We supply test benches and demonstration stands to vehicle, marine and sensor firms. We want a six-degree-of-freedom Stewart motion platform that moves their equipment while people watch from outside a fence.

1. Payload: 300 kg, centred on the deck.
2. Travel from the middle position, one motion at a time: 150 mm in any horizontal direction, 110 mm up and down, 12° of roll and pitch about the deck's middle, 15° of yaw each way.
3. The deck must be able to rise at 250 mm/s.
4. With the deck level in its middle position, its top is no more than 1,150 mm above the floor. The parked machine stands inside a circle 1.8 m across.
5. Mass without payload: 450 kg at most.
6. Customers' fixtures bolt down with M10 screws on a 100 mm grid, in patterns up to 400 x 400 mm. The screws reach 10 to 12 mm into the deck.
7. Two people roll it across a flat hall floor and set it level. For loaded running we can fix it to concrete with M16 anchors.
8. Supply is 230 V single phase, 32 A. All electrics travel with the machine. Only a mains lead, an Ethernet lead and a guard lead run to it.
9. An emergency stop on the machine, and connections for a fence switch, a remote stop and a reset outside the fence. The loaded deck must stay where it is when power goes.
10. Indoor use in dusty halls up to 35 °C, all day.
11. One leg can be exchanged on site without taking out the others.
12. We expect to sell 100 a year, as a mid-priced product: sound industrial parts, no luxury.

## Design

**1. What each leg has to push**

The deck, its joints and the moving rods come to about 110 kg, so with the payload the legs lift 410 kg. At mid-height they lean 33° from upright: 410 x 9.81 / (6 x cos 33°) = 800 N each. Tilted and shifted poses load them unevenly. I estimate 1,650 N in the worst one, still to be tested, and size the continuous thrust well above that.

**2. Setting out the six joints**

The lower joints lie 618 mm out from the middle, in three pairs 200 mm apart. The upper ones lie 519 mm out, turned by 60°. With 605 mm between the two planes, a leg is 723 mm long at mid-position.

A stroke of 235 mm between buffers, 223 mm between limit switches, gives lengths of 614 to 837 mm in use. At 110 mm of heave the legs measure 634 and 817 mm. At 12° of roll the extremes are 633 and 818 mm. Both fit.

**3. Keeping the deck low: the motor beside the screw**

An in-line motor is simpler, but adds its 160 mm body and about 63 mm of coupling space, less the 52 mm belt box. That makes the leg 171 mm longer and lifts the deck to about 1,230 mm. Leaning the legs further to stay under 1,150 mm would scale the joint circles by a third and take the base to about 2 m across. So the motor folds back beside the barrel, 95 mm from the screw, on its outer side.

Rotary cranks would also be low. A 125 mm crank needs 1,650 N x 0.125 m = 206 N m, so six low-backlash reducers of about 86:1. That is too dear here.

**4. Screw, motor and bearings**

- **Thrust.** A 750 W servo motor gives 2.39 N m. Through a 1:1 belt (95%) and a 5 mm lead screw (90%) that is 2.39 x 0.855 x 2π / 0.005 = 2.57 kN, rated at 2.5 kN, with 7.5 kN peak. A 10 mm lead would give only 1.28 kN, below the worst pose.
- **Speed.** 3,000 rpm x 5 mm = 250 mm/s. The 20 mm screw then has a speed factor of 60,000, so it is a ground one ordered for 70,000.
- **Bearings.** Two 15 x 47 x 15 ball screw bearings sit back to back. One row takes 26.6 kN.
- **Guidance.** The piston runs in the barrel's 63 mm honed bore on two rings. That bore also centres the bearing seat and front cap. The rod is a 35 mm chromed tube with a 22 mm bore, in which an acetal bush steadies the screw's tip.
- **Holding.** A ball screw runs back under load, so each motor has a spring brake. It must hold 1,650 x 0.005 / 2π = 1.3 N m. The motor's specification doesn't name a brake torque yet, and must.

**5. When a leg overruns**

Normally closed reed switches trip 6 mm before the buffers. A 15 mm polyurethane buffer at each end takes what is left. An unbraked stop with peak thrust behind it is estimated at 25 kN, close to the bearing row's 26.6 kN and above the ball screw's 15.2 kN rating. The fault is rare, but the same screw holds up the loaded deck. Before release it must give way to another 20 x 5 screw, as no thicker one fits the rod, with a static rating above 25 kN plus its maker's allowance for shock and a nut at most 15 mm longer, since 837 - 818 = 19 mm of stroke is to spare. A leg must then pass a test of this stop with its bearings below 26.6 kN. So far the need for a screw that outlasts this stop is missed. To be worked out with a maker are his allowance and whether a nut that strong keeps within the 15 mm; the piston then grows, and the rod shrinks, by as much as the nut. The model still has the 15.2 kN screw.

**6. Joints that bend far enough**

Any mix of stroke ends bends a joint pin up to 43°. The yokes are shaped for 45°, with a notch in the throat where the other yoke's eye swings in; they meet at 51°. Cross, cups and clips are a bought 27 x 82 kit.

At peak thrust each arm of the cross takes 3.75 kN, about 22 mm from where its 17 mm shank leaves the hub: 3,750 x 22 / 482 = 171 MPa. Doubled for the notch there it is 342 MPa, against about 500 MPa of alternating bending strength for case-hardened 16MnCr5.

**7. Six equal blocks between two plates**

One machined aluminium block carries a pair of joints on two pads sloping 30°. The same block serves below and above.

The deck is 15 mm aluminium, 42 kg. In steel it would weigh 121 kg and bring the machine to about 459 kg, over the limit. Steel inserts take the M10 screws, as fixtures will be changed often. The base is 12 mm steel, 117 kg, which keeps the weight low down.

**8. Rolling, standing and not tipping**

Three braked castors, each good for 300 kg, carry about 127 kg apiece. Three levelling feet screw down to the floor. They stand 515 mm out, so the tipping lines pass only 258 mm from the middle, while the deck can sway 232 mm at mid-height. The machine therefore runs loose only when empty. Six 17.5 mm holes take the M16 anchors for loaded work, with steel sleeves cut to the levelled height.

**9. Cabinet, cooling and stopping**

The electrics fill a 540 x 450 mm cabinet between the legs, where the space is free. Six motors at rated power account for 4,500 / 230 = 20 A, before losses and power factor. With a typical efficiency of 0.85 and power factor of 0.65 that becomes 35 A, too much. A loaded rise at 250 mm/s takes 410 x 9.81 x 0.25 / 0.855 = 1.2 kW, or about 9 A on the same terms.

Two fans blow filtered air past six drives side by side. With an estimated 500 W of heat and 160 m³/h, the air warms by 500 / (1.2 x 1,005 x 0.044) = 9 K.

The stop button, fence switch and remote stop act on one two-channel safety relay. The controller ramps down, and 0.3 s later torque, contactor and brake current are switched off, which sets the brakes. Reset is only through the guard socket. The button on the lid merely wakes the controller.

**10. Leading the cables off a moving leg**

Power, encoder, brake and limit cables are tied to the motor and hang in spiral wrap past the lower joint, where movement is small. Ducts on the base take all six looms to one rubber entry in the cabinet's rear wall. Nothing runs to the deck.

**Making, at 100 machines a year**

- Yokes (2,400 a year): C45 forgings, finished by turning, milling and boring.
- Barrels: 6063 extrusion, bored and honed.
- Blocks, belt boxes, bearing seats and caps: milled 6061.
- Rods, rod flanges and bearing retainers: turned C45.
- Deck: milled. Base: laser cut, drilled and tapped.
- Cabinet: laser-cut, bent and welded DC01, powder coated.
- Ducts: extruded trays with snap covers, and bent sheet links.
- Bought: motors, screws, belts, bearings, cross kits, castors, feet, lifting eyes, drives and switchgear.

**Assembly and service**

1. Build each leg on its screw: nut and piston, bearings, lock nut, retainer, rod, barrel, cap. Then add rod flange, belt housing, motor, belt and cover, and last the barrel's yoke and the upper joint with its yokes.
2. Fit blocks, castors and feet to the base, then cabinet, ducts and looms while the middle is open.
3. Bolt the base's yokes on bare, so a straight driver reaches their screws. Add crosses and cups, and rest the legs on a stand.
4. Turn each rod in by one turn, 5 mm. Hoist the deck over the legs, then turn the rods out so that each 2 mm pilot enters its pad. These last screws need a ball-ended driver leaning 8°, an awkward job. If a trial shows that it can't reach full torque, the rod flange and the yoke on it, both 100 mm across, must make room for a straight one.
5. To change a leg, prop the deck, unplug the leg's cables, unbolt its top yoke, turn its rod in and press out its lower cups.

**Check against the brief**

1. Payload: to be tested. 800 N level and 1,650 N estimated at worst, against 2,500 N rated.
2. Travel: met. 183 mm in the worst horizontal direction, +133/-135 mm of heave, 12° of roll and pitch inside the switches, 20° of yaw. A longer nut on the new screw would trim the surplus, but not the travel asked for.
3. Speed: met, 286 mm/s at the slowest point of the 110 mm heave range.
4. Size: met, 1,032 mm high and 1.63 m across with castor pedals swung out.
5. Mass: about 380 kg by estimate; to be weighed.
6. Fixtures: met, 45 threads on the grid, which take in the full 400 x 400 mm, in holes 13.5 mm deep.
7. Rolling and levelling: to be tested. The feet lift the wheels about 2 mm. Loaded running depends on the anchors; the concrete has to be checked for 3.3 kN of lift at each.
8. Supply and leads: three leads met, with three sockets. The current is to be tested, since losses and power factor come on top of the 20 A. Before that, the controller must be set to cap the six motors' joint power.
9. Stop circuit: connections met; stopping and brake holding to be tested under load. Missed: a screw that is sure to hold the deck after an unbraked stop at peak thrust (section 5).
10. Heat and dust: to be tested at 35 °C, with drives that allow air of 44 °C. Screw life in all-day use isn't shown; it has to be worked out from the new screw's dynamic rating.
11. Leg exchange: possible with the deck propped; to be tried.
12. Cost: not costed; parts and assembly have to be priced for 100 a year.

design.py (build123d, millimetres) builds the pieces and their assembly, and ends with product, the parts list, where each made piece names the folder of its shop programs. Its other words: bodies: what moves as one, the first standing still; joins: how the copies of a body hold; joints: a tree, each at 0 in the pose drawn; stops: copies that meet at the end of a range; loops: pins that close a linkage; couples: gears, screws, belts and cables; cables: drawn only; order: each copy with the way it comes from, and how far; show: about six seconds of the product at work; carries: the load of its use; yearly: how many are made in a year; spec: the ratings, loads, sizes and flows of such a product; drives: what moves each axis; tools: tool points with their payload. Part 1 of 3:

FILE: design.py
"""Six-axis electric motion platform: six fold-back servo cylinders between twelve cardan joints."""
import functools
import math

from build123d import *


UP = (Align.CENTER, Align.CENTER, Align.MIN)
DOWN = (Align.CENTER, Align.CENTER, Align.MAX)
PITCH = {3: 0.5, 4: 0.7, 5: 0.8, 6: 1, 8: 1.25, 10: 1.5, 16: 2}  # ISO coarse threads
CORE = {3: 2.5, 4: 3.3, 5: 4.2, 6: 5, 8: 6.8, 10: 8.5, 16: 14}
CLEAR = {3: 3.4, 4: 4.5, 5: 5.5, 6: 6.6, 8: 9, 10: 11, 16: 17.5}
CBORE = {6: 11, 8: 14, 10: 17.5}
FINE = 1.5  # pitch of the large turned threads
LEAD_IN = 0.5
FIT = 0.05  # a spigot is this much under its bore
DOWEL_SLIDE = 0.5  # of two dowels, the second stands in a slot with this much room either way
CUP_PRESS, BUSH_PRESS = 0.04, 0.06  # interference; a clip backs each cup, a shoulder the bush

# Plates and corner blocks
CASTOR_H = 145
BASE_R, BASE_EDGE, BASE_T = 778, 274, 12  # middle to a corner edge, that edge's length, thickness
TOP_R, TOP_EDGE, TOP_T = 685, 290, 15
BASE_Z, TOP_Z = CASTOR_H + BASE_T, 1017  # the faces that the blocks stand on
LOWER_R, UPPER_R = 747, 647  # middle to a block's outer face
CORNERS = (90, 210, 330)  # of the base; the top's lie 60 degrees on
PAYLOAD_PITCH, PAYLOAD_R, PAYLOAD_THREAD, PAYLOAD_DRILL = 100, 370, 12, 13.5  # a grid of blind holes for M10 bolts that reach 10 to 12 in
INSERT_D, INSERT_PITCH, INSERT_L, INSERT_NOSE = 14, 1, 12, 1.7  # each has a steel insert, whose outer thread strips at about 45 kN
COLLAR_D, COLLAR_T, COLLAR_SINK, COLLAR_PLAY = 18, 1.3, 1.5, 0.1  # the insert is tightened on its collar and bonded
HOIST_X, HOIST_THREAD = 90, 8  # a through hole over each upper block takes a DIN 580 eye, whose shank is 13 long
# For work under load, six M16 floor anchors draw the base down on steel sleeves 50 x 8, cut to the levelled height. They take the side load
# off the feet, and 3.3 kN of lift each from 300 kg off centre at 1 g and full sway. Loose on its feet, the platform is run empty only.
ANCHOR_R, ANCHOR_APART = 520, 160
BLOCK_H = 105
BLOCK_PLAN = [(0, 133), (14, 155), (170, 155), (195, 144)]  # inward from the outer face, and sideways
CREST, SLOPE, SKEW = 77, 30, 21  # half the flat top at the outer face; the pads' slope, and its turn inward
PAD_ALONG, PAD_DOWN, PAD_TURN = 120, 50, 7  # a flange's middle, along the crest and down the slope, and its clocking
BLOCK_BOLTS = [(x, s * y) for x, y in ((16, 126), (170, 135)) for s in (1, -1)]
BLOCK_GRIP = 18
BLOCK_DOWELS, DOWEL_D, DOWEL_L = [(95, 110), (95, -110)], 10, 20
EYE_X, EYE_THREAD, EYE_SHANK, EYE_TURN, NUT16_H = 40, 34, 45, 30, 14.8

# Wide-angle cardan joint: origin in the middle of the cross
YOKE_L, FLANGE_D, FLANGE_T, FLANGE_PCD = 55, 100, 7, 88
FLANGE_SCREW, FLANGE_SCREW_L, FLANGE_THREAD, SPRING_WASHER_T = 6, 20, 15, 1.6
PILOT_D, PILOT_H, RECESS_H = 57, 2, 2.5
EAR_R, EAR_IN, EAR_OUT, SHANK_W = 18, 29, 42, 32
FORK_R, FORK_Z, FORK_IN, FORK_WAIST, FORK_ROOT, FORK_EDGE = 41.5, -18, 30, 36, -50, 2
THROAT, THROAT_R, THROAT_NOTCH = 38, 24, 13  # the other yoke's eye swings into the notch
NECK_D, NECK_H, NECK_BLEND = 77, 7, 6  # turned clear for the screw heads
FLUTE_D = 10.8  # screws and driver pass the eyes in a straight line
DRAFT, FORGE_STOCK, ROOT_FILLET = 5, 1.5, 2
CUP_D, CUP_L, CUP_END = 27, 16, 41  # cross kit 27 x 82 with inside clips
TRUNNION_D, TRUNNION_END, ARM_D, ARM_END, HUB_D, HUB_H = 15, 37, 17, 24.8, 22, 18
CLIP_GROOVE, CLIP_D, CLIP_T, CLIP_CATCH = 24.5, 32, 1.5, 0.5
BEND = 45  # each pin, either way from straight; any mix of stroke ends needs 43 at most, with the buffers squeezed; the yokes meet at 51

# Cylinder, size 63: z along the leg from the lower cross, x toward the motor
BOX_X, BOX_W = (-47, 145), 100
COVER_T, HOUSING_T, SEAT_T, BARREL_L, CAP_T, ROD_FLANGE_T = 27, 25, 31, 355, 14, 14
SPLIT_Z = YOKE_L + COVER_T
SEAT_Z = SPLIT_Z + HOUSING_T
BARREL_Z = SEAT_Z + SEAT_T
CAP_Z = BARREL_Z + BARREL_L
BOX_BOLTS = [(x, y) for x in (-39.5, 45, 137.5) for y in (-42.5, 42.5)]
BOX_CBORE = 6.5
BOX_DOWELS, BOX_DOWEL_D, BOX_DOWEL_L = [(15, 43), (110, -44.5)], 4, 12
BELT_ROOM_W, COVER_DEEP, HOUSING_DEEP = 60, 13, 15
HEAD_ROOM, HEAD_SINK, PLATE_ROOM, ROOM_R = 72, 3, 77, 7
MOTOR_X, MOTOR_SLIDE = 95, 3  # the slots let the motor slide either way to tension the belt
MOTOR_W, MOTOR_L, MOTOR_FLANGE, MOTOR_PCD, MOTOR_PILOT, MOTOR_PILOT_H = 80, 160, 8, 90, 70, 3  # 80 frame, 750 W
SHAFT_D, SHAFT_L = 19, 35
MOTOR_SEAMS, TIES, TIE_HUMP = (24, 132), (22, 64, 128), 54
MOTOR_PANELS, PANEL_DEEP = [(0, -6, 100, 18, 52), (90, 0, 100, 28, 44)], 0.6  # the badge's and the rating plate's: turn from the outer face, sideways, height, width, length
END_COVER_Z, END_COVER_STEP, END_SCREW_Z, END_SCREW_PITCH = 150, 3, 143, 40
POWER_PLUG, ENCODER_PLUG = (30, 122, 17, 40), (10, 116, 15, 42)  # on the motor's outer face: y, upper end, width, length
PLUG_H = 14
OUTLET_Z, OUTLET_D, OUTLET_H = 141, 16, 12  # the encoder's lead leaves the end cover through a round boss
MOTOR_PLATE_W, MOTOR_PLATE_T, PULLEY_WAY = 76, 6, 56
TEETH, BELT_PITCH, BELT_W, PULLEY_L, PULLEY_HUB, PULLEY_FD, PULLEY_FT = 30, 5, 15, 28, 8, 51, 1.5  # HTD 5M
BARREL_W, BARREL_CORNER, BORE, TIE_SQUARE, TIE_THREAD = 75, 5, 63, 56.5, 20  # ISO 15552 size 63 end face
GROOVE_Y, GROOVE_W, GROOVE_D, GROOVE_IN = 16, 3, 4.2, 3
BORE_STOCK, HONE_STOCK = 0.75, 0.05  # a side: each end is faced as the barrel is bored straight, and the bore is then honed through to H8
SEAT_SPIGOT, CAP_SPIGOT, SEAT_PILOT_D, SEAT_PILOT_H = 4, 10, 62, 8  # seat and cap are centred by the bore that the piston runs in
NIPPLE_BACK = 17  # greases the bore, the rod and its bush
BREATHER_Z = 20  # lets out the 230 cm3 that the rod displaces
BEARING_D, JOURNAL_D, BEARING_W, BEARING_AT = 47, 15, 15, 1  # 15TAC47, whose seals keep the grease from the belt; one row bears 26.6 kN, and dents at about 38
SHOULDER_D, SHOULDER_RELIEF, SCREW_WAY, RETAINER_D, RETAINER_T, PIN_PCD, PIN_D, PIN_DEEP = 39, 1, 24, 52, 9, 45, 2.5, 4
SCREW_Z = SEAT_Z + BEARING_AT + 2 * BEARING_W
SCREW_D, LEAD, SCREW_L, JOURNAL_L, DRIVE_D, TIP_D, TIP_L = 20, 5, 322, 39, 12, 12, 12
TIP_KEY, TIP_KEY_DEEP = 6, 8  # a hexagon socket holds the screw against its lock nut
PULLEY_Z = SCREW_Z - JOURNAL_L
NUT_D, NUT_L, NUT_FLANGE_D, NUT_FLANGE_T, NUT_FLAT, NUT_PCD = 36, 51, 58, 10, 44, 47  # DIN 69051 form B
NUT_ANGLES, NUT_SCREW, NUT_SCREW_L, NUT_PORT_D = (0, 45, 135, 180, 225, 315), 6, 25, 5  # plain 6.6 holes, and an open M6 grease port in one flat
STRIKER_T, STRIKER_WAY, CSK_D = 5, 22, 13.44  # a plate under the flange sinks the ISO 10642 heads and meets the buffer
SKIRT_D, SKIRT_L = NUT_FLANGE_D + 0.2, NUT_FLANGE_T - 0.1  # the piston's skirt and that plate shut in a grease pocket at the nut's port
PISTON_D, PISTON_L, PISTON_BORE, PISTON_SEAT, PISTON_THREAD, PISTON_VENT_D = 62, 61, 42, 58, 14, 5.5
GUIDE_ROOT, GUIDE_D, GUIDE_W, GUIDE_AT = 59.8, 62.8, 10, (4, 26)
MAGNET_ROOT, MAGNET_D, MAGNET_W, MAGNET_AT = 56, 61.5, 5, 40
LUBE_ROOT, LUBE_W, LUBE_Z, LUBE_D, LUBE_PCD, LUBE_TURN = 57, 6, 20, 3, 50, 90  # a groove between the guide rings, drilled through to that pocket
PISTON_LOCK_Z, ROD_LOCK_BACK = 55.5, 4.5  # set screws
ROD_NECK, STUB_NECK, UNDERCUT, RELIEF_W = 5, 8, 2.3, 3  # they bear on plain necks behind the threads
ROD_D, ROD_L, ROD_HUB_D, ROD_HUB_L = 35, 299, 36, 10
ROD_BORE, ROD_THREAD, STUB_D, STUB_L = 22, 32, 24, 27  # the bore is honed, and the outside ground true to it
HOOK_D, HOOK_TURN = 4.2, 60  # beside the set screw, for the pin of a DIN 1810 B hook spanner 34-36
BOSS_D, BOSS_H, CAP_CBORE = 50, 5, 8.5
BUSH_D, BUSH_L, ROD_WAY = 39, 20, 35.5
SEAL_D, SEAL_AT, SEAL_SLOT, SEAL_LIP_WAY = 43, 12, 5, 38  # ISO 6195 C groove for a double-lip wiper
# Polyurethane, 55 Shore D, 15 MPa at a quarter of its height. 15 J from full speed, with the 7.5 kN peak thrust behind it, squeezes a buffer 5 mm at 25 kN.
# The upper one then fills three quarters of its room, and would be solid at 7.5 mm.
LOWER_BUFFER, UPPER_BUFFER = (36, 52, 15), (42, 56, 15)  # bore, outside, thickness
NUT_LOW = BARREL_Z + SEAT_SPIGOT + LOWER_BUFFER[2] + STRIKER_T
NUT_HIGH = CAP_Z - CAP_SPIGOT - UPPER_BUFFER[2] - PISTON_L - NUT_FLANGE_T
SWITCH_EARLY = 6  # before the buffer; the drive stops from 250 mm/s within 3 mm
SWITCH_L, SWITCH_W, SWITCH_REACH = 24, 2.9, 5  # it drops through the groove's mouth, and opens when the magnet is that near
SWITCH_AT = [(s * GROOVE_Y, z - s * (SWITCH_EARLY - SWITCH_REACH) + NUT_FLANGE_T + MAGNET_AT + (MAGNET_W - SWITCH_L) / 2) for s, z in ((-1, NUT_LOW), (1, NUT_HIGH))]  # on a side face
SPLITTER_L, SPLITTER_T, SPLITTER_H, SPLITTER_Z, SPLITTER_THREAD = 38, 12, 16, 9, 9  # on the bearing seat, under the switches' grooves
SPLITTER_PORTS, SPLITTER_DROP = (-6, 6), 4  # a screw lies under each switch's socket, so far below the middle
M8_PLUG_D, M8_PLUG_L, M8_PLUG_IN = 10, 22, 7  # keyed M8 x 1 plugs, IEC 61076-2-104
LEAD_OUT_Z, STRIP_DEEP = 172, 2.3  # where the leads leave their grooves; above it a strip shuts the long one in
STRIP_L = math.floor(SWITCH_AT[1][1] - LEAD_OUT_Z - GROOVE_D)
LUBE_PORT_Z = NUT_LOW + SWITCH_EARLY + NUT_FLANGE_T + LUBE_Z - BARREL_Z  # meets the piston's groove with the leg parked at its lower switch

# Castors and feet
CASTOR_R, CASTOR_HOLES, CASTOR_PLATE_T, CASTOR_TURN = 680, (80, 60), 4, 116
WHEEL_D, WHEEL_W, TRAIL, FORK_GAP, FORK_T = 115, 46, 38, 52, 4
AXLE_Z = WHEEL_D / 2 - CASTOR_H
FOOT_R, POST_D, POST_L, POST_THREAD, FOOT_OUT, FOOT_H, FOOT_STUD = 515, 50, 85, 56, 12, 30, 65
POST_BOLT_L, POST_BOLT_THREAD = 30, 22
FOOT_DROP = CASTOR_H - POST_L - FOOT_OUT - FOOT_H  # from a raised foot to the floor

# Cabinet: x toward the near corner block, z from the base
CABINET_TURN = 210
CAB_L, CAB_W, CAB_H, CAB_T, CAB_BEND, RIM = 540, 450, 255, 1.5, 1.5, 30
LID_L, LID_W, LID_T, LID_CORNER = 522, 432, 2, 6
LID_SCREWS, CLINCH_HOLE = [(x, y) for x in (-220, 0, 220) for y in (-207, 207)], 5.4
VENT_AT, VENT_W, VENT_DEEP = (-155, 140), 150, 13
SLOT_W, SLOT_L, SLOT_SHORT, SLOT_WEB = 8, 38, 24, 2  # a finger guard behind the filter, three quarters open
VENT_SLOTS = [((k - 5.5) * (SLOT_W + SLOT_WEB), row * (SLOT_L / 2 + SLOT_WEB + length / 2), length) for k in range(12) for row in (-1, 0, 1)
              for length in [SLOT_SHORT if row and k not in range(2, 10) else SLOT_L]]  # x, y, length; short beside the fan's screws
FILTER_W, FILTER_T, FILTER_RIM, PLEATS = 130, 6, 2, 15
# Two fans in the far wall blow about 160 m3/h of filtered air along the fins of all six drives side by side, and on past the supply and the controller.
# It leaves by the near vent and the back wall. The 500 W of sustained heave under load warm it by 9 K.
FANS_AT = [(-140, 100), (45, 100)]
FAN_W, FAN_T, FAN_PITCH, FAN_FLANGE, FAN_HUB, FAN_BLADES = 120, 38, 105, 5, 54, 5
EXHAUST_W, EXHAUST_L, EXHAUST_SLOTS = 5, 65, [(y, z) for y in range(32, 201, 8) for z in (95, 170)]
STOP_AT, START_AT, ISOLATOR_AT, BUTTON_HOLE, ISOLATOR_PITCH, ISOLATOR_HOLE = (185, -65), (185, 88), (185, 145), 22.3, 48, 12
INLET_AT, INLET_D, HOST_AT, HOST_D = (235, 170), 30, (150, 205), 16  # in the far wall
GUARD_AT, GUARD_D = (185, 150), 16  # for the fence's switch and the stop and reset buttons outside it
CHASSIS_L, CHASSIS_W, CHASSIS_T, SPACER_H = 470, 340, 4, 10
CHASSIS_Z = CAB_T + SPACER_H + CHASSIS_T
CAB_BOLTS = [(x, y) for x in (-225, 225) for y in (-160, 160)]
DRIVES = [(-200 + 62 * k, -55) for k in range(6)]
DRIVE_W, DRIVE_L, DRIVE_H, DRIVE_FEET, DRIVE_FOOT_T, DRIVE_PLUG_H = 50, 150, 150, 162, 3, 16
DRIVE_PLUGS = {name: (0, 60 - 17 * k) for k, name in enumerate(("mains", "motor", "encoder", "signals", "logic", "STO", "bus in", "bus out"))}
RAIL_Y, RAIL_L, RAIL_W, RAIL_H, RAIL_SCREWS = 115, 430, 35, 7.5, (-170, 0, 170)  # EN 60715 top-hat rail
MODULES = {"Supply": (-185, 40, 124, 112), "Motion controller": (-135, 40, 100, 90), "Fuse block": (-88, 50, 72, 62), "Safety relay": (-38.5, 45, 100, 112), "Terminal block": (31, 90, 72, 56),
           "Contactor": (100.5, 45, 78, 86), "Mains filter": (147.5, 45, 104, 72), "Breaker": (190, 36, 84, 74)}  # x on the rail, width, length, height
EARTH_AT, LID_STUD_AT, FLOOR_EARTH_AT, LUG_T, LUG_L, WASHER_T = (125, 45), (20, 175), (-20, 188), 1, 19, 0.6
BOARD_AT, BOARD_L, BOARD_W, BOARD_T, STANDOFF_H = (187, -60), 80, 160, 1.6, 10
BOARD_HOLES = [(x, y) for x in (-35, 35) for y in (-75, 0, 75)]
BOARD_LEGS, BOARD_DRIVES = ([(x, y) for y in (61, 39, 17, -17, -39, -61)] for x in (-24, 24))  # a five-pole plug for each leg's brake and limit cables, and one for its drive
BOARD_SUPPLY = (22, 0)

# Ducts
DUCT_R, DUCT_L, DUCT_W, DUCT_H, DUCT_T, DUCT_LIP, BARB = 435, 816, 60, 28, 1.2, 9, 0.5
RIB_AT, RIB_H = (2.5, 6), 0.4  # along each side of a cover, down from its top
CLAMP_AT, CLAMP_W, CLAMP_FOOT = 394, 10, 2.4  # a clamp grips each leg's loom inside the duct's end
DUCT_SCREWS = (-CLAMP_AT, -100, 100, CLAMP_AT)
LINK_R, LINK_W, HAT_FOOT, HAT_T, HAT_BEND, HAT_GAP = 450, 50, 16, 1.5, 1.5, 0.5
NOTCH_AT, NOTCH_W, NOTCH_SILL = 286, 76, 3
BRANCH_Y, BRANCH_W, FEED_NOTCH = 108, 112, 130
LANE, LOOM_Z = 17, 12
WRAP_D = 14
GLAND_T, GLAND_SQUEEZE, GLAND_HOLE, GLAND_Z, GLAND_SLIT, GLAND_LAP = 20, 1.4, 13, 9, 1, 2.5  # grips the looms at the cabinet's wall


def at(place, x=0, y=0, z=0):
    return (place * Pos(x, y, z)).position


def way(place, x=0, y=0, z=0):
    return (at(place, x, y, z) - place.position).normalized()


def square(side, other=None):
    return [(x * side / 2, y * (other or side) / 2) for x in (-1, 1) for y in (-1, 1)]


def circle_points(d, angles):
    return [(d / 2 * math.cos(math.radians(a)), d / 2 * math.sin(math.radians(a))) for a in angles]


def plate_outline(reach, edge, turn):
    """A triangle with cut corners."""
    return [tuple(at(Rot(0, 0, c + turn), reach, s * edge / 2))[:2] for c in CORNERS for s in (-1, 1)]


def pad(side):
    """A flange's seat on a corner block: x down the slope, z out of it."""
    return Pos(0, side * CREST, BLOCK_H) * Rot(0, 0, side * (90 - SKEW)) * Pos(0, -side * PAD_ALONG) * Rot(0, SLOPE, 0) * Pos(PAD_DOWN, 0) * Rot(0, 0, -side * PAD_TURN)


def on_plate(blocks, points):
    return [tuple(at(block, *p))[:2] for block in blocks for p in points]


def leg_frame(foot, head, yoke):
    """z along the leg, x along the pin that crosses that yoke's, pointing outward."""
    pin = way(yoke, x=1).cross(head - foot)
    return Plane(foot, pin if pin.dot(Vector(foot.X + head.X, foot.Y + head.Y)) > 0 else -pin, head - foot).location


FLIP = Rot(180, 0, 0)
FLANGE_HOLES = circle_points(FLANGE_PCD, range(30, 360, 60))
MOTOR_HOLES = circle_points(MOTOR_PCD, range(45, 360, 90))
NUT_HOLES = circle_points(NUT_PCD, NUT_ANGLES)
PISTON_VENT, PISTON_GRIP = circle_points(NUT_PCD, (LUBE_TURN + 180, LUBE_TURN))
LUBE_HOLE, STRIKER_VENT = circle_points(LUBE_PCD, (LUBE_TURN, LUBE_TURN + 180))
TIE_HOLES = square(TIE_SQUARE)
PAYLOAD_HOLES = [(i * PAYLOAD_PITCH, j * PAYLOAD_PITCH) for i in range(-3, 4) for j in range(-3, 4) if math.hypot(i, j) * PAYLOAD_PITCH < PAYLOAD_R]
LOWER = [Rot(0, 0, c) * Pos(LOWER_R, 0, BASE_Z) * Rot(0, 0, 180) for c in CORNERS]
UPPER = [Rot(0, 0, c + 60) * Pos(UPPER_R, 0, TOP_Z) * Rot(0, 180, 0) for c in CORNERS]
LEGS = [(corner, hand) for corner in range(3) for hand in (-1, 1)]  # hand: which way round the leg leans
BASE_YOKES = [LOWER[c] * pad(-hand) * Pos(0, 0, YOKE_L) for c, hand in LEGS]
TOP_YOKES = [UPPER[(c + (hand - 1) // 2) % 3] * pad(-hand) * Pos(0, 0, YOKE_L) for c, hand in LEGS]
BARRELS = [leg_frame(a.position, b.position, a) for a, b in zip(BASE_YOKES, TOP_YOKES)]
RODS = [leg_frame(a.position, b.position, b) for a, b in zip(BASE_YOKES, TOP_YOKES)]
LEG_L = (TOP_YOKES[0].position - BASE_YOKES[0].position).length
ROD_TOP = LEG_L - YOKE_L - ROD_FLANGE_T
PISTON_Z = ROD_TOP - ROD_HUB_L - ROD_L - PISTON_SEAT
NUT_Z = PISTON_Z - NUT_FLANGE_T
YOKES = BASE_YOKES + [b * FLIP for b in BARRELS] + [r * Pos(0, 0, LEG_L) for r in RODS] + TOP_YOKES
CROSSES = [Plane(a.position, way(a, x=1), way(a, x=1).cross(way(b, x=1))).location for a, b in zip(YOKES[:6] + YOKES[12:18], YOKES[6:12] + YOKES[18:])]
MOTORS = [b * Pos(MOTOR_X, 0, SEAT_Z) for b in BARRELS]
HANDS = [hand for _, hand in LEGS]
SEATS = [b * Pos(0, 0, SEAT_Z) * Rot(0, 0, 90 - 90 * hand) for b, hand in zip(BARRELS, HANDS)]  # y toward the side with the switches
SPLITTERS = [b * Pos(0, hand * (BARREL_W + SPLITTER_T) / 2, SEAT_Z + SPLITTER_Z) for b, hand in zip(BARRELS, HANDS)]
SWITCH_PORTS, TRUNK_PORT = [Pos(x, 0, SPLITTER_H / 2) for x in SPLITTER_PORTS], Pos(SPLITTER_L / 2, 0) * Rot(0, 90, 0)
CASTORS = [Rot(0, 0, c) * Pos(CASTOR_R, 0, CASTOR_H) for c in CORNERS]
FORKS = [c * Rot(0, 0, CASTOR_TURN) for c in CASTORS]
FEET = [Rot(0, 0, c) * Pos(FOOT_R, 0, CASTOR_H) for c in CORNERS]
CABINET = Rot(0, 0, CABINET_TURN) * Pos(0, 0, BASE_Z)
CHASSIS = CABINET * Pos(0, 0, CHASSIS_Z)
LID = CABINET * Pos(0, 0, CAB_H + LID_T)
EARTHS = [CHASSIS * Pos(EARTH_AT) * Rot(0, 0, 180), LID * Pos(*LID_STUD_AT, -LID_T) * Rot(0, 180, 0), CABINET * Pos(*FLOOR_EARTH_AT, CAB_T)]  # masked bare; x toward the wire
BOARD = CHASSIS * Pos(*BOARD_AT, STANDOFF_H)
RAIL = CHASSIS * Pos(0, RAIL_Y) * Rot(0, 0, -90)  # y along it
WINDOWS = [(*VENT_AT, 1), *[(x, z, -1) for x, z in FANS_AT]]  # x, z and the side
VENTS = [CABINET * Pos(x, s * (CAB_W / 2 - CAB_T - VENT_DEEP), z) * Rot(-90 * s, 0, 0) for x, z, s in WINDOWS]
FANS = [vent * FLIP for vent in VENTS[1:]]
INLET, HOST, GUARD = (CABINET * Pos(x, -CAB_W / 2, z) * Rot(90, 0, 0) for x, z in (INLET_AT, HOST_AT, GUARD_AT))
DUCTS = [CABINET * Rot(0, 0, turn) * Pos(DUCT_R, 0) * Rot(0, 0, -90) for turn in (60, -60, 180)]  # x along it, y outward
LINKS = [CABINET * Rot(0, 0, turn) * Pos(LINK_R, 0) * Rot(0, 0, -90) for turn in (120, -120)]
BRANCH_L = DUCT_R - DUCT_W / 2 - CAB_L / 2 - 2 * HAT_GAP
BRANCH = CABINET * Pos(-CAB_L / 2 - HAT_GAP - BRANCH_L / 2, BRANCH_Y)
LINK_SCREWS = square(280, LINK_W + HAT_FOOT + 2)
BRANCH_SCREWS = square(BRANCH_L - GLAND_T, BRANCH_W + HAT_FOOT + 2)
TOP_TAPS = {10: on_plate(UPPER, BLOCK_BOLTS), HOIST_THREAD: on_plate(UPPER, [(HOIST_X, 0)])}
BASE_TAPS = {10: on_plate(LOWER, BLOCK_BOLTS), 8: on_plate(CASTORS, square(*CASTOR_HOLES)), 6: on_plate([CABINET], CAB_BOLTS), 5: on_plate([CABINET], [FLOOR_EARTH_AT]),
             4: on_plate(DUCTS, [(x, 0) for x in DUCT_SCREWS]) + on_plate(LINKS, LINK_SCREWS) + on_plate([BRANCH], BRANCH_SCREWS)}
POST_HOLES = on_plate(FEET, [(0, 0)])
ANCHOR_HOLES = on_plate([Rot(0, 0, c) for c in CORNERS], [(ANCHOR_R, s * ANCHOR_APART / 2) for s in (-1, 1)])
DRIVE_SCREWS = [(x, y + s * DRIVE_FEET / 2) for x, y in DRIVES for s in (-1, 1)]
CHASSIS_TAPS = {4: DRIVE_SCREWS + [(x, RAIL_Y) for x in RAIL_SCREWS], 3: [(BOARD_AT[0] + x, BOARD_AT[1] + y) for x, y in BOARD_HOLES]}


def drill_depth(size, thread):
    return thread + math.ceil(3 * PITCH[size])


def tapped(size, thread):
    """Blind tapped holes at the current places, down from their z."""
    Cylinder(size / 2, thread, align=DOWN, mode=Mode.SUBTRACT)
    Cylinder(CORE[size] / 2, drill_depth(size, thread), align=DOWN, mode=Mode.SUBTRACT)


def recess(d, depth):
    """A seat with a lead-in at the current places, down from their z."""
    Cylinder(d / 2, depth, align=DOWN, mode=Mode.SUBTRACT)
    Cone(d / 2, d / 2 + LEAD_IN, LEAD_IN, align=DOWN, mode=Mode.SUBTRACT)


def dowel_depths(length):
    """Reamed and drilled."""
    return length / 2 + 1, length / 2 + 3


def dowel_hole(d, length):
    reamed, drilled = dowel_depths(length)
    recess(d, reamed)
    Cylinder(d / 2 - 0.1, drilled, align=DOWN, mode=Mode.SUBTRACT)


def dowel_seats(hole, slot, d, length):
    """For two dowels, down from the z of these places: a hole locates the piece, and a slot along the line between them clocks it."""
    mouth, (deep, drilled) = Plane(slot.position, slot.position - hole.position, way(slot, z=1)), dowel_depths(length)
    with Locations(hole):
        dowel_hole(d, length)
    with Locations(slot):
        Cylinder(d / 2 - 0.1, drilled, align=DOWN, mode=Mode.SUBTRACT)
    with BuildSketch(mouth) as walls:
        SlotCenterToCenter(2 * DOWEL_SLIDE, d + FIT)
    extrude(walls.sketch, amount=-deep, mode=Mode.SUBTRACT)
    with BuildSketch(mouth.offset(-LEAD_IN)) as lead_in:
        SlotCenterToCenter(2 * DOWEL_SLIDE, d + FIT)
    extrude(lead_in.sketch, amount=LEAD_IN, taper=-45, mode=Mode.SUBTRACT)


def turned(points, mode=Mode.ADD):
    """Revolves the (diameter, z) outline about z."""
    with BuildSketch(Plane.XZ) as half:
        Polygon(*[(d / 2, z) for d, z in points], align=None)
    revolve(half.sketch, axis=Axis.Z, mode=mode)


def spigot(d, root, tip):
    """The (diameter, z) outline of a spigot with its lead-in, from root to tip."""
    return [(d - FIT, root), (d - FIT, tip - math.copysign(LEAD_IN, tip - root)), (d - FIT - 2 * LEAD_IN, tip)]


def flange_seat():
    """What a yoke is bolted to: the pilot's recess and six threads."""
    recess(PILOT_D, RECESS_H)
    with Locations(*FLANGE_HOLES):
        tapped(FLANGE_SCREW, FLANGE_THREAD)


def make_base_plate():
    with BuildPart() as plate:
        with BuildSketch():
            Polygon(*plate_outline(BASE_R, BASE_EDGE, 0), align=None)
            for size, points in BASE_TAPS.items():
                with Locations(*points):
                    Circle(size / 2, mode=Mode.SUBTRACT)
            with Locations(*POST_HOLES, *ANCHOR_HOLES):
                Circle(CLEAR[16] / 2, mode=Mode.SUBTRACT)
            with Locations(*on_plate(LOWER, BLOCK_DOWELS)):
                Circle(DOWEL_D / 2, mode=Mode.SUBTRACT)
        extrude(amount=BASE_T)
    return plate.part


def make_top_plate():
    with BuildPart() as plate:
        with BuildSketch():
            Polygon(*plate_outline(TOP_R, TOP_EDGE, 60), align=None)
            for size, points in TOP_TAPS.items():
                with Locations(*points):
                    Circle(size / 2, mode=Mode.SUBTRACT)
            with Locations(*on_plate(UPPER, BLOCK_DOWELS)):
                Circle(DOWEL_D / 2, mode=Mode.SUBTRACT)
        extrude(amount=TOP_T)
        with Locations(*[(x, y, TOP_T) for x, y in PAYLOAD_HOLES]):
            Hole((COLLAR_D + COLLAR_PLAY) / 2, COLLAR_SINK)
            Hole(INSERT_D / 2, PAYLOAD_THREAD)
            Hole((INSERT_D - INSERT_PITCH) / 2, PAYLOAD_DRILL)
    return plate.part


BLOCK_OUTLINE = [(x, -y) for x, y in BLOCK_PLAN] + BLOCK_PLAN[::-1]


def make_corner_block():
    with BuildPart() as block:
        with BuildSketch():
            Polygon(*BLOCK_OUTLINE, align=None)
        extrude(amount=BLOCK_H)
        for side in (-1, 1):
            split(bisect_by=Plane(pad(side)), keep=Keep.BOTTOM)
        with Locations(pad(-1), pad(1)):
            flange_seat()
        with Locations(*[(x, y, BLOCK_GRIP) for x, y in BLOCK_BOLTS]):
            Cylinder(CBORE[10] / 2, BLOCK_H, align=UP, mode=Mode.SUBTRACT)
            Cylinder(CLEAR[10] / 2, BLOCK_GRIP, align=DOWN, mode=Mode.SUBTRACT)
        with Locations((EYE_X, 0, BLOCK_H)):
            tapped(16, EYE_THREAD)
        dowel_seats(*[Pos(x, y) * FLIP for x, y in BLOCK_DOWELS], DOWEL_D, DOWEL_L)
    return block.part


def yoke_shank():
    """Half of what carries an eye, from the parting outward."""
    with BuildPart() as shank:
        with BuildSketch(Plane.XZ) as side:
            with Locations((0, FORK_Z)):
                Circle(FORK_R)
                Rectangle(2 * FORK_R, YOKE_L, align=(Align.CENTER, Align.MIN))
            Rectangle(2 * FORK_WAIST, 2 * YOKE_L, align=(Align.CENTER, Align.MAX))
            fillet(side.vertices().filter_by_position(Axis.Y, FORK_ROOT, FORK_Z - 1), NECK_BLEND)
            with Locations((0, -THROAT)):
                RectangleRounded(2 * FORK_IN, 2 * YOKE_L, THROAT_R, align=(Align.CENTER, Align.MIN), mode=Mode.SUBTRACT)
            with Locations((THROAT_NOTCH, FORK_ROOT)):
                Rectangle(FORK_R, -FORK_ROOT, align=(Align.MIN, Align.MIN), mode=Mode.INTERSECT)
            fillet(side.vertices().group_by(Axis.X)[0].sort_by(Axis.Y)[-1], 2 * FORK_EDGE)
        extrude(amount=SHANK_W / 2, taper=DRAFT)
        fillet(shank.faces().sort_by(Axis.Y)[0].edges().filter_by(Axis.X, reverse=True), FORK_EDGE)
    return shank.part


@functools.cache
def yoke_forging():
    """Parted through both ears, at y = 0."""
    shank, draft = yoke_shank(), math.tan(math.radians(DRAFT))
    inner, outer, half = EAR_IN - FORGE_STOCK, EAR_OUT + FORGE_STOCK, EAR_R + 1
    reach, top, back = FLANGE_D / 2 + FORGE_STOCK, FLANGE_T - YOKE_L, -YOKE_L - FORGE_STOCK + 0.1
    with BuildPart() as eye:
        with BuildSketch(Plane.YZ):
            Polygon((half, inner), (half, outer), (0, outer + half * draft), (-half, outer), (-half, inner), (0, inner - half * draft), align=None)
        extrude(amount=half, both=True)
        Cylinder(EAR_R, FLANGE_D, align=UP, mode=Mode.INTERSECT)
    with BuildPart() as forging:
        with BuildSketch(Plane.YZ):  # the flange, thickest at the parting
            Polygon((-reach, back), (0, back - reach * draft), (0, top + 0.5 + reach * draft), (-reach, top + 0.5), align=None)
        extrude(amount=FLANGE_D)
        add(shank)
        roof = forging.faces().filter_by(GeomType.PLANE).filter_by(lambda f: f.normal_at().Z > 0.99).sort_by(Axis.Z)[0]
        fillet([e for e in roof.edges() if THROAT_NOTCH < e.center().X < FORK_R and -SHANK_W < e.center().Y < -1], ROOT_FILLET)
        mirror(about=Plane.XZ)
        mirror(about=Plane.YZ)
        Cylinder(reach - 0.2, 4 * YOKE_L, mode=Mode.INTERSECT)
        with Locations(*EARS):
            add(eye.part)
    return forging.part


EARS = [Rot(0, 0, turn) * Rot(0, 90, 0) for turn in (0, 180)]  # z outward along the pin, x toward the flange
YOKE_BACK = [*spigot(PILOT_D, -YOKE_L, -YOKE_L - PILOT_H)[::-1], (FLANGE_D - 2 * LEAD_IN, -YOKE_L), (FLANGE_D, LEAD_IN - YOKE_L), (FLANGE_D, FLANGE_T - YOKE_L)]


def make_yoke():
    top = FLANGE_T - YOKE_L
    with BuildPart() as yoke:
        add(yoke_forging())
        turned([(0, -YOKE_L - PILOT_H), *YOKE_BACK,
                (NECK_D, top), (NECK_D, top + NECK_H), (2 * FLANGE_D, top + NECK_H), (2 * FLANGE_D, 2 * EAR_R), (0, 2 * EAR_R)], Mode.INTERSECT)
        with Locations(*[(x, y, top) for x, y in FLANGE_HOLES]):
            Cylinder(CLEAR[FLANGE_SCREW] / 2, FLANGE_T, align=DOWN, mode=Mode.SUBTRACT)
        with Locations(*FLANGE_HOLES):
            Cylinder(FLUTE_D / 2, 2 * EAR_R, mode=Mode.SUBTRACT)
        Box(2 * EAR_IN, FLANGE_D, 2 * EAR_R + 1, mode=Mode.SUBTRACT)  # the clips bear on these faces
        with Locations(*[ear * Pos(0, 0, EAR_OUT) for ear in EARS]):
            Box(2 * THROAT, 2 * THROAT, 10, align=UP, mode=Mode.SUBTRACT)
            recess(CUP_D - CUP_PRESS, EAR_OUT)
    return yoke.part


def make_belt_cover():
    with BuildPart() as cover:
        with Locations((sum(BOX_X) / 2, 0)):
            Box(BOX_X[1] - BOX_X[0], BOX_W, COVER_T, align=UP)
        with BuildSketch(Plane.XY.offset(COVER_T)):
            with Locations((MOTOR_X / 2, 0)):
                SlotCenterToCenter(MOTOR_X, BELT_ROOM_W)
        extrude(amount=-COVER_DEEP, mode=Mode.SUBTRACT)
        with Locations(FLIP):
            flange_seat()
        with Locations(*[Pos(x, y) * FLIP for x, y in BOX_BOLTS]):
            CounterBoreHole(CLEAR[6] / 2, CBORE[6] / 2, BOX_CBORE)
        dowel_seats(*[Pos(x, y, COVER_T) for x, y in BOX_DOWELS], BOX_DOWEL_D, BOX_DOWEL_L)
    return cover.part


HOUSING_ROOMS = [(0, HEAD_ROOM, HEAD_ROOM), (MOTOR_X / 2, MOTOR_X, BELT_ROOM_W), (MOTOR_X, PLATE_ROOM + 2 * MOTOR_SLIDE, PLATE_ROOM)]  # middle, length, width


def make_belt_housing():
    with BuildPart() as housing:
        with Locations((sum(BOX_X) / 2, 0)):
            Box(BOX_X[1] - BOX_X[0], BOX_W, HOUSING_T, align=UP)
        with BuildSketch():
            for x, length, width in HOUSING_ROOMS:
                with Locations((x, 0)):
                    RectangleRounded(length, width, ROOM_R)
        extrude(amount=HOUSING_DEEP, mode=Mode.SUBTRACT)
        with Locations((0, 0, HOUSING_T)):
            recess(SEAT_PILOT_D, HOUSING_T)
        with Locations(*[Pos(x, y, HOUSING_DEEP) * FLIP for x, y in TIE_HOLES]):
            Cylinder(CBORE[8] / 2, HEAD_SINK, align=DOWN, mode=Mode.SUBTRACT)
            Cylinder(CLEAR[8] / 2, HOUSING_T, align=DOWN, mode=Mode.SUBTRACT)
        with BuildSketch(Plane.XY.offset(HOUSING_T)):
            with Locations((MOTOR_X, 0)):
                SlotCenterToCenter(2 * MOTOR_SLIDE, PULLEY_WAY)
                with Locations(*MOTOR_HOLES):
                    SlotCenterToCenter(2 * MOTOR_SLIDE, CLEAR[6])
        extrude(amount=HOUSING_DEEP - HOUSING_T, mode=Mode.SUBTRACT)
        with BuildSketch(Plane.XY.offset(HOUSING_T)):
            with Locations((MOTOR_X, 0)):
                SlotCenterToCenter(2 * MOTOR_SLIDE, MOTOR_PILOT + 0.2)
        extrude(amount=-MOTOR_PILOT_H - 0.5, mode=Mode.SUBTRACT)
        with Locations(*BOX_BOLTS):
            Hole(3)  # M6
        with Locations(*[Pos(x, y) * FLIP for x, y in BOX_DOWELS]):
            dowel_hole(BOX_DOWEL_D, BOX_DOWEL_L)
    return housing.part


def make_motor_plate():
    with BuildPart() as plate:
        with BuildSketch():
            RectangleRounded(MOTOR_PLATE_W, MOTOR_PLATE_W, ROOM_R)
            Circle(PULLEY_WAY / 2, mode=Mode.SUBTRACT)
            with Locations(*MOTOR_HOLES):
                Circle(3, mode=Mode.SUBTRACT)  # M6
        extrude(amount=MOTOR_PLATE_T)
    return plate.part


def square_block(height):
    with BuildSketch() as section:
        RectangleRounded(BARREL_W, BARREL_W, BARREL_CORNER)
    extrude(section.sketch, amount=height)


SEAT_TOP = SEAT_T + SEAT_SPIGOT
SEAT_RELIEF = (BEARING_AT + 0.5 - RELIEF_W, BEARING_AT + 0.5)
SEAT_FLOOR = BEARING_AT + 2 * BEARING_W
SEAT_BORE = [(BEARING_D + 2 * LEAD_IN, SEAT_RELIEF[1]), (BEARING_D, SEAT_RELIEF[1] + LEAD_IN), (BEARING_D, SEAT_FLOOR), (SHOULDER_D, SEAT_FLOOR), (SHOULDER_D, SEAT_FLOOR + SHOULDER_RELIEF),
             (SCREW_WAY, SEAT_FLOOR + SHOULDER_RELIEF)]
SPLITTER_HOLES = [Pos(x, BARREL_W / 2, SPLITTER_Z - SPLITTER_DROP) * Rot(-90, 0, 0) for x in SPLITTER_PORTS]


def make_bearing_seat():
    with BuildPart() as seat:
        square_block(SEAT_T)
        turned([(0, -SEAT_PILOT_H), *spigot(SEAT_PILOT_D, 0, -SEAT_PILOT_H)[::-1], *spigot(BORE, SEAT_T, SEAT_TOP), (0, SEAT_TOP)])
        turned([(0, -SEAT_PILOT_H), (RETAINER_D, -SEAT_PILOT_H), (RETAINER_D, SEAT_RELIEF[0]), (RETAINER_D + 0.5, SEAT_RELIEF[0]), (RETAINER_D + 0.5, SEAT_RELIEF[1]),
                *SEAT_BORE, (SCREW_WAY, SEAT_TOP), (0, SEAT_TOP)], Mode.SUBTRACT)
        with Locations(*TIE_HOLES):
            Hole(CLEAR[8] / 2)
        with Locations(*SPLITTER_HOLES):
            tapped(3, SPLITTER_THREAD)
    return seat.part


PIN_HOLES = circle_points(PIN_PCD, (0, 180))


def make_bearing_retainer():
    with BuildPart() as retainer:
        turned([(SHOULDER_D, 0), (RETAINER_D - 2, 0), (RETAINER_D, 1), (RETAINER_D, RETAINER_T - 1), (RETAINER_D - 2, RETAINER_T), (SHOULDER_D, RETAINER_T)])
        with Locations(*PIN_HOLES):  # for a pin spanner
            Cylinder(PIN_D / 2, PIN_DEEP, align=UP, mode=Mode.SUBTRACT)
    return retainer.part


def barrel_section(bore):
    with BuildSketch(mode=Mode.PRIVATE) as section:
        RectangleRounded(BARREL_W, BARREL_W, BARREL_CORNER)
        Circle(bore / 2, mode=Mode.SUBTRACT)
        with Locations(*TIE_HOLES):
            Circle(CORE[8] / 2, mode=Mode.SUBTRACT)
        with PolarLocations(BARREL_W / 2 - GROOVE_IN, 4):  # grooves for 4 mm round cylinder switches
            with Locations((0, GROOVE_Y), (0, -GROOVE_Y)):
                Circle(GROOVE_D / 2, mode=Mode.SUBTRACT)
                Rectangle(2 * GROOVE_IN, GROOVE_W, align=(Align.MIN, Align.CENTER), mode=Mode.SUBTRACT)
    return section.sketch


NIPPLE = Pos(0, -BARREL_W / 2, BARREL_L - NIPPLE_BACK) * Rot(90, 0, 0)
BREATHER, LUBE_PORT = (Pos(-BARREL_W / 2, 0, z) * Rot(0, -90, 0) for z in (BREATHER_Z, LUBE_PORT_Z))


def make_barrel():
    with BuildPart() as barrel:
        extrude(barrel_section(BORE), amount=BARREL_L)
        with Locations(FLIP, Pos(0, 0, BARREL_L)):
            Cone(BORE / 2, BORE / 2 + LEAD_IN, LEAD_IN, align=DOWN, mode=Mode.SUBTRACT)
            with Locations(*TIE_HOLES):
                Cylinder(4, TIE_THREAD + 2, align=DOWN, mode=Mode.SUBTRACT)  # M8
        with Locations(NIPPLE, BREATHER, LUBE_PORT):
            Cylinder(3, 10, align=DOWN, mode=Mode.SUBTRACT)  # M6
    return barrel.part


CAP_TOP = CAP_T + BOSS_H
CAP_BOSS = [(BOSS_D - 2, CAP_TOP), (BOSS_D, CAP_TOP - 1), (BOSS_D, CAP_T)]


def make_front_cap():
    floor = BUSH_L - CAP_SPIGOT
    with BuildPart() as cap:
        square_block(CAP_T)
        turned([(0, -CAP_SPIGOT), *spigot(BORE, 0, -CAP_SPIGOT)[::-1], *CAP_BOSS[::-1], (0, CAP_TOP)])
        turned([(0, -CAP_SPIGOT), (BUSH_D + 2 * LEAD_IN, -CAP_SPIGOT), (BUSH_D, LEAD_IN - CAP_SPIGOT), (BUSH_D, floor), (ROD_WAY, floor), (ROD_WAY, SEAL_AT), (SEAL_D, SEAL_AT),
                (SEAL_D, SEAL_AT + SEAL_SLOT), (SEAL_LIP_WAY, SEAL_AT + SEAL_SLOT), (SEAL_LIP_WAY, CAP_TOP), (0, CAP_TOP)], Mode.SUBTRACT)
        with Locations(*[(x, y, CAP_T) for x, y in TIE_HOLES]):
            Cylinder(CBORE[8] / 2, CAP_CBORE, align=DOWN, mode=Mode.SUBTRACT)
            Cylinder(CLEAR[8] / 2, CAP_T, align=DOWN, mode=Mode.SUBTRACT)
    return cap.part


PISTON_LOCK = Pos(0, 0, PISTON_LOCK_Z) * Rot(0, 90, 0)
LUBE_WAY = Pos(*LUBE_HOLE, LUBE_Z) * Rot(0, 0, LUBE_TURN) * Rot(0, 90, 0)  # z outward, to the groove
PISTON_GROOVES = {"lower guide ring": (GUIDE_ROOT, GUIDE_AT[0], GUIDE_W), "grease": (LUBE_ROOT, LUBE_Z - LUBE_W / 2, LUBE_W), "upper guide ring": (GUIDE_ROOT, GUIDE_AT[1], GUIDE_W),
                  "magnet ring": (MAGNET_ROOT, MAGNET_AT, MAGNET_W)}
PISTON_MOUTH = [(SKIRT_D + LEAD_IN, -SKIRT_L), (SKIRT_D, LEAD_IN / 2 - SKIRT_L), (SKIRT_D, 0), (NUT_D + 2 * LEAD_IN, 0), (NUT_D, LEAD_IN), (NUT_D, PISTON_BORE)]
PISTON_RIM = [(PISTON_D - LEAD_IN, -SKIRT_L), (PISTON_D, LEAD_IN / 2 - SKIRT_L)]


def make_piston():
    grooves = [p for root, z, width in PISTON_GROOVES.values() for p in ((PISTON_D, z), (root, z), (root, z + width), (PISTON_D, z + width))]
    with BuildPart() as piston:
        turned([*PISTON_MOUTH[::-1], *PISTON_RIM, *grooves, (PISTON_D, PISTON_L - 1), (PISTON_D - 2, PISTON_L), (ROD_D + 2 * LEAD_IN, PISTON_L),
                (ROD_D, PISTON_L - LEAD_IN), (ROD_D, PISTON_SEAT), (ROD_THREAD, PISTON_SEAT), (ROD_THREAD, PISTON_BORE)])
        with Locations(*[Pos(x, y) * FLIP for x, y in NUT_HOLES]):
            tapped(NUT_SCREW, PISTON_THREAD)
        with Locations(PISTON_LOCK):
            Cylinder(2, PISTON_D, align=UP, mode=Mode.SUBTRACT)  # M4
        with Locations(PISTON_VENT):
            Hole(PISTON_VENT_D / 2)
        with Locations((*PISTON_GRIP, PISTON_L)):  # with the vent, it takes a pin spanner while the rod is tightened
            Hole(PISTON_VENT_D / 2, PISTON_VENT_D)
        with Locations(LUBE_HOLE):
            Cylinder(LUBE_D / 2, LUBE_Z + LUBE_D, align=UP, mode=Mode.SUBTRACT)
        with Locations(LUBE_WAY):
            Cylinder(LUBE_D / 2 - 0.25, PISTON_D, align=UP, mode=Mode.SUBTRACT)
    return piston.part


def make_striker_plate():
    with BuildPart() as plate:
        with BuildSketch():
            Circle(PISTON_D / 2)
            Circle(STRIKER_WAY / 2, mode=Mode.SUBTRACT)
            with Locations(STRIKER_VENT):
                Circle(PISTON_VENT_D / 2, mode=Mode.SUBTRACT)
        extrude(amount=STRIKER_T)
        with Locations(*[Pos(x, y) * FLIP for x, y in NUT_HOLES]):
            CounterSinkHole(CLEAR[NUT_SCREW] / 2, CSK_D / 2, counter_sink_angle=90)
    return plate.part


ROD_END = PISTON_SEAT - PISTON_BORE
ROD_LOCK = Pos(0, 0, ROD_L - ROD_LOCK_BACK) * Rot(0, -90, 0)
ROD_HOOK = Rot(0, 0, HOOK_TURN) * ROD_LOCK
ROD_OUTSIDE = [(ROD_THREAD - 2, -ROD_END), (ROD_THREAD, 1 - ROD_END), (ROD_THREAD, -ROD_NECK), (ROD_THREAD - UNDERCUT, -ROD_NECK), (ROD_THREAD - UNDERCUT, 0), (ROD_D - FIT - 0.6, 0), (ROD_D - FIT, 0.8),
               (ROD_D - FIT, ROD_L - 0.8), (ROD_D - FIT - 0.6, ROD_L)]

def make_rod():
    with BuildPart() as rod:
        turned([(ROD_BORE, -ROD_END), *ROD_OUTSIDE, (STUB_D, ROD_L), (STUB_D, ROD_L - STUB_L - 3), (STUB_D - FINE, ROD_L - STUB_L - 3), (STUB_D - FINE, ROD_L - STUB_L - 8), (ROD_BORE, ROD_L - STUB_L - 8)])
        with Locations(ROD_LOCK):
            Cylinder(2, ROD_D, align=UP, mode=Mode.SUBTRACT)  # M4
        with Locations(ROD_HOOK):
            Cylinder(HOOK_D / 2, ROD_D, align=UP, mode=Mode.SUBTRACT)
    return rod.part


STUB_THREAD = (-ROD_HUB_L - STUB_L, -ROD_HUB_L - STUB_NECK)
ROD_HUB = [(ROD_HUB_D - 2 * LEAD_IN, -ROD_HUB_L), (ROD_HUB_D, LEAD_IN - ROD_HUB_L), (ROD_HUB_D, 0), (FLANGE_D - 2 * LEAD_IN, 0)]


def make_rod_flange():
    tip, neck = STUB_THREAD
    with BuildPart() as flange:
        turned([(0, tip), (STUB_D - 2, tip), (STUB_D, tip + 1), (STUB_D, neck), (STUB_D - UNDERCUT, neck), (STUB_D - UNDERCUT, -ROD_HUB_L), *ROD_HUB, (FLANGE_D, LEAD_IN),
                (FLANGE_D, ROD_FLANGE_T - LEAD_IN), (FLANGE_D - 2 * LEAD_IN, ROD_FLANGE_T), (0, ROD_FLANGE_T)])
        with Locations((0, 0, ROD_FLANGE_T)):
            recess(PILOT_D, RECESS_H)
            with Locations(*FLANGE_HOLES):
                Hole(FLANGE_SCREW / 2)
    return flange.part


TIP_BUSH_D, TIP_BUSH_BORE, TIP_BUSH_L = ROD_BORE - 0.4, TIP_D + 0.1, TIP_L - 0.2


def make_tip_bush():
    with BuildPart() as bush:
        turned([(TIP_BUSH_BORE, 0), (TIP_BUSH_D - 2, 0), (TIP_BUSH_D, 1), (TIP_BUSH_D, TIP_BUSH_L - 1), (TIP_BUSH_D - 2, TIP_BUSH_L), (TIP_BUSH_BORE, TIP_BUSH_L)])
    return bush.part


def ring(bore, outside, height):
    with BuildPart() as part:
        Cylinder(outside / 2, height, align=UP)
        Hole(bore / 2)
    return part.part


def make_lower_buffer():
    return ring(*LOWER_BUFFER)


def make_upper_buffer():
    return ring(*UPPER_BUFFER)


def make_foot_post():
    with BuildPart() as post:
        turned([(0, -POST_L), (POST_D - 2, -POST_L), (POST_D, 1 - POST_L), (POST_D, -LEAD_IN), (POST_D - 2 * LEAD_IN, 0), (0, 0)])
        Hole(CORE[16] / 2)
        Cylinder(8, POST_BOLT_THREAD, align=DOWN, mode=Mode.SUBTRACT)  # M16
        with Locations((0, 0, -POST_L)):
            Cylinder(8, POST_THREAD, align=UP, mode=Mode.SUBTRACT)  # M16
    return post.part


def bent_section(points, thickness, radius):
    """A strip of sheet whose outer face follows the points; the metal lies to their left."""
    steps = [(Vector(b) - Vector(a)).normalized() for a, b in zip(points, points[1:])]
    lefts = [Vector(-s.Y, s.X) for s in steps]
    shifts = [lefts[0], *[a + b for a, b in zip(lefts, lefts[1:])], lefts[-1]]
    inner = [Vector(p) + s * thickness for p, s in zip(points, shifts)]
    with BuildSketch(mode=Mode.PRIVATE) as strip:
        Polygon(*points, *[(p.X, p.Y) for p in inner[::-1]], align=None)
        for k, (a, b) in enumerate(zip(steps, steps[1:]), 1):
            wide, tight = (points[k], inner[k])[::1 if a.cross(b).Z > 0 else -1]
            fillet(strip.vertices().sort_by_distance(tuple(Vector(wide)))[0], radius + thickness)
            fillet(strip.vertices().sort_by_distance(tuple(Vector(tight)))[0], radius)
    return strip.sketch


WINDOW = VENT_W - 2 * CAB_T


def make_cabinet_tub():
    half = CAB_W / 2
    with BuildPart() as tub:
        extrude(Plane.YZ * bent_section([(RIM - half, CAB_H), (-half, CAB_H), (-half, 0), (half, 0), (half, CAB_H), (half - RIM, CAB_H)], CAB_T, CAB_BEND), amount=CAB_L / 2, both=True)
        with Locations(*[(x, side * half, z) for x, z, side in WINDOWS]):
            Box(WINDOW, 4 * CAB_T, WINDOW, mode=Mode.SUBTRACT)
        for (x, z), d in ((INLET_AT, INLET_D), (HOST_AT, HOST_D), (GUARD_AT, GUARD_D)):
            with Locations(Pos(x, -half, z) * Rot(90, 0, 0)):
                Cylinder(d / 2 + 0.15, 4 * CAB_T, mode=Mode.SUBTRACT)
        with Locations(*CAB_BOLTS):
            Cylinder(CLEAR[6] / 2, 4 * CAB_T, mode=Mode.SUBTRACT)
        with Locations(FLOOR_EARTH_AT):
            Cylinder(CLEAR[5] / 2, 4 * CAB_T, mode=Mode.SUBTRACT)
        with Locations(*[(x, y, CAB_H) for x, y in LID_SCREWS]):
            Cylinder(CLINCH_HOLE / 2, 4 * CAB_T, mode=Mode.SUBTRACT)
    return tub.part


END_W, END_RIM_W, END_SHOULDER = CAB_W - 2 * CAB_T, CAB_W - 2 * RIM - 1, CAB_H - CAB_T - CAB_BEND - 0.5
GLAND_W, GLAND_H = BRANCH_W - 2 * HAT_T, DUCT_H - HAT_T + GLAND_SQUEEZE
GLAND_HOLES = [((k - 2.5) * LANE, GLAND_Z) for k in range(6)]
ENTRY_W, ENTRY_H = GLAND_W - 2 * GLAND_LAP, DUCT_H - HAT_T - GLAND_LAP


def end_wall(back):
    """Its outer face lies at x = 0; it stands in the tub's end, its rim between the tub's."""
    with BuildPart() as wall:
        extrude(Plane.XZ * bent_section([(0, CAB_T), (0, CAB_H), (-RIM, CAB_H)], CAB_T, CAB_BEND), amount=END_RIM_W / 2, both=True)
        with BuildSketch(Plane.YZ):
            with Locations((0, CAB_T)):
                Rectangle(END_W, END_SHOULDER - CAB_T, align=(Align.CENTER, Align.MIN))
            chamfer(vertices().group_by(Axis.Y)[0], CAB_BEND)
        extrude(amount=-CAB_T)
        if back:
            with Locations((0, -BRANCH_Y)):
                Box(4 * CAB_T, ENTRY_W, ENTRY_H, align=UP, mode=Mode.SUBTRACT)
            with BuildSketch(Plane.YZ):
                with Locations(*[(-y, z) for y, z in EXHAUST_SLOTS]):
                    SlotOverall(EXHAUST_L, EXHAUST_W, rotation=90)
            extrude(amount=-CAB_T, mode=Mode.SUBTRACT)
    return wall.part


def make_cabinet_front():
    return end_wall(False)


def make_cabinet_back():
    return end_wall(True)


def make_entry_gland():
    """Each loom is pushed in through its slit, which the branch duct presses shut."""
    with BuildPart() as gland:
        with BuildSketch():
            RectangleRounded(GLAND_W, GLAND_H, HAT_BEND + HAT_T, align=(Align.CENTER, Align.MIN))
            with Locations(*GLAND_HOLES):
                Circle(GLAND_HOLE / 2, mode=Mode.SUBTRACT)
                Rectangle(GLAND_SLIT, GLAND_H, align=(Align.CENTER, Align.MIN), mode=Mode.SUBTRACT)
        extrude(amount=GLAND_T)
    return gland.part


LID_HOLES = [(p, CLEAR[4]) for p in LID_SCREWS + [(ISOLATOR_AT[0] + x, ISOLATOR_AT[1] + y) for x, y in square(ISOLATOR_PITCH)]] + [(STOP_AT, BUTTON_HOLE), (START_AT, BUTTON_HOLE), (ISOLATOR_AT, ISOLATOR_HOLE), (LID_STUD_AT, 5)]


def make_cabinet_lid():
    with BuildPart() as lid:
        with BuildSketch():
            RectangleRounded(LID_L, LID_W, LID_CORNER)
            for point, d in LID_HOLES:
                with Locations(point):
                    Circle(d / 2, mode=Mode.SUBTRACT)
        extrude(amount=LID_T)
    return lid.part


VENT_FLAT = VENT_W - 2 * (CAB_T + CAB_BEND)


def make_vent_panel():
    half = VENT_W / 2
    with BuildPart() as vent:
        for plane in (Plane.XZ, Plane.YZ):
            extrude(plane * bent_section([(-half, VENT_DEEP), (-half, 0), (half, 0), (half, VENT_DEEP)], CAB_T, CAB_BEND), amount=VENT_FLAT / 2, both=True)
        with BuildSketch():
            for x, y, length in VENT_SLOTS:
                with Locations((x, y)):
                    RectangleRounded(SLOT_W, length, SLOT_WEB / 2)
            with Locations(*square(FAN_PITCH)):
                Circle(CLEAR[4] / 2)
        extrude(amount=CAB_T, mode=Mode.SUBTRACT)
    return vent.part


def make_mounting_plate():
    with BuildPart() as plate:
        with BuildSketch():
            RectangleRounded(CHASSIS_L, CHASSIS_W, LID_CORNER)
            with Locations(*CAB_BOLTS):
                Circle(CLEAR[6] / 2, mode=Mode.SUBTRACT)
            with Locations(EARTH_AT):
                Circle(2.5, mode=Mode.SUBTRACT)  # for the M5 clinch stud
            for size, points in CHASSIS_TAPS.items():
                with Locations(*points):
                    Circle(size / 2, mode=Mode.SUBTRACT)
        extrude(amount=CHASSIS_T)
    return plate.part


def make_brake_board():
    with BuildPart() as board:
        with BuildSketch():
            Rectangle(BOARD_L, BOARD_W)
            with Locations(*BOARD_HOLES):
                Circle(1.6, mode=Mode.SUBTRACT)
        extrude(amount=BOARD_T)
    return board.part


def both_sides(half):
    return half + [(-y, z) for y, z in half[::-1]]


# The trough's wall steps in under the cover, whose barb snaps over the bead at its top.
STEP_Y, STEP_Z, BEAD_Z, TROUGH_H = DUCT_W / 2 - DUCT_T - BARB, DUCT_H - DUCT_LIP - 0.5, DUCT_H - DUCT_LIP + 3, DUCT_H - DUCT_T
TROUGH = both_sides([(DUCT_W / 2, 0), (DUCT_W / 2, STEP_Z), (STEP_Y, STEP_Z), (STEP_Y, BEAD_Z), (STEP_Y + BARB, BEAD_Z + BARB), (STEP_Y + BARB, TROUGH_H - 2), (STEP_Y, TROUGH_H), (STEP_Y - DUCT_T, TROUGH_H),
                     (STEP_Y - DUCT_T, STEP_Z - DUCT_T), (DUCT_W / 2 - DUCT_T, STEP_Z - DUCT_T), (DUCT_W / 2 - DUCT_T, DUCT_T)])
COVER_RIBS = [(DUCT_W / 2 + out, DUCT_H - down + rise) for down in RIB_AT for out, rise in ((0, 2 * RIB_H), (RIB_H, 0), (0, -2 * RIB_H))]
TROUGH_COVER = both_sides([(DUCT_W / 2, DUCT_H), *COVER_RIBS, (DUCT_W / 2, DUCT_H - DUCT_LIP), (STEP_Y + BARB, DUCT_H - DUCT_LIP), (STEP_Y, DUCT_H - DUCT_LIP + 2),
                           (STEP_Y, BEAD_Z), (STEP_Y + BARB, BEAD_Z + BARB), (STEP_Y + BARB, TROUGH_H)])
DUCT_NOTCHES = [(-NOTCH_AT, NOTCH_W), (NOTCH_AT, NOTCH_W)]
FEED_NOTCHES = DUCT_NOTCHES + [(BRANCH_Y + 8, FEED_NOTCH)]


def trough(notches):
    with BuildPart() as duct:
        with BuildSketch(Plane.YZ):
            Polygon(*TROUGH, align=None)
        extrude(amount=DUCT_L / 2, both=True)
        with Locations(*[(x, 0) for x in DUCT_SCREWS]):
            Hole(CLEAR[4] / 2)
        for x, width in notches:
            with Locations((x, -DUCT_W / 2, NOTCH_SILL)):
                Box(width, 10, DUCT_H, align=UP, mode=Mode.SUBTRACT)
    return duct.part


def make_duct():
    return trough(DUCT_NOTCHES)


def make_feed_duct():
    return trough(FEED_NOTCHES)


def make_duct_cover():
    with BuildPart() as cover:
        with BuildSketch(Plane.YZ):
            Polygon(*TROUGH_COVER, align=None)
        extrude(amount=DUCT_L / 2, both=True)
    return cover.part


def link_half(y):
    """Half the length of a link at y from its middle line: it ends at the ducts' inner walls."""
    return (DUCT_R - DUCT_W / 2 - HAT_GAP - (LINK_R + y) / 2) / math.cos(math.radians(30))
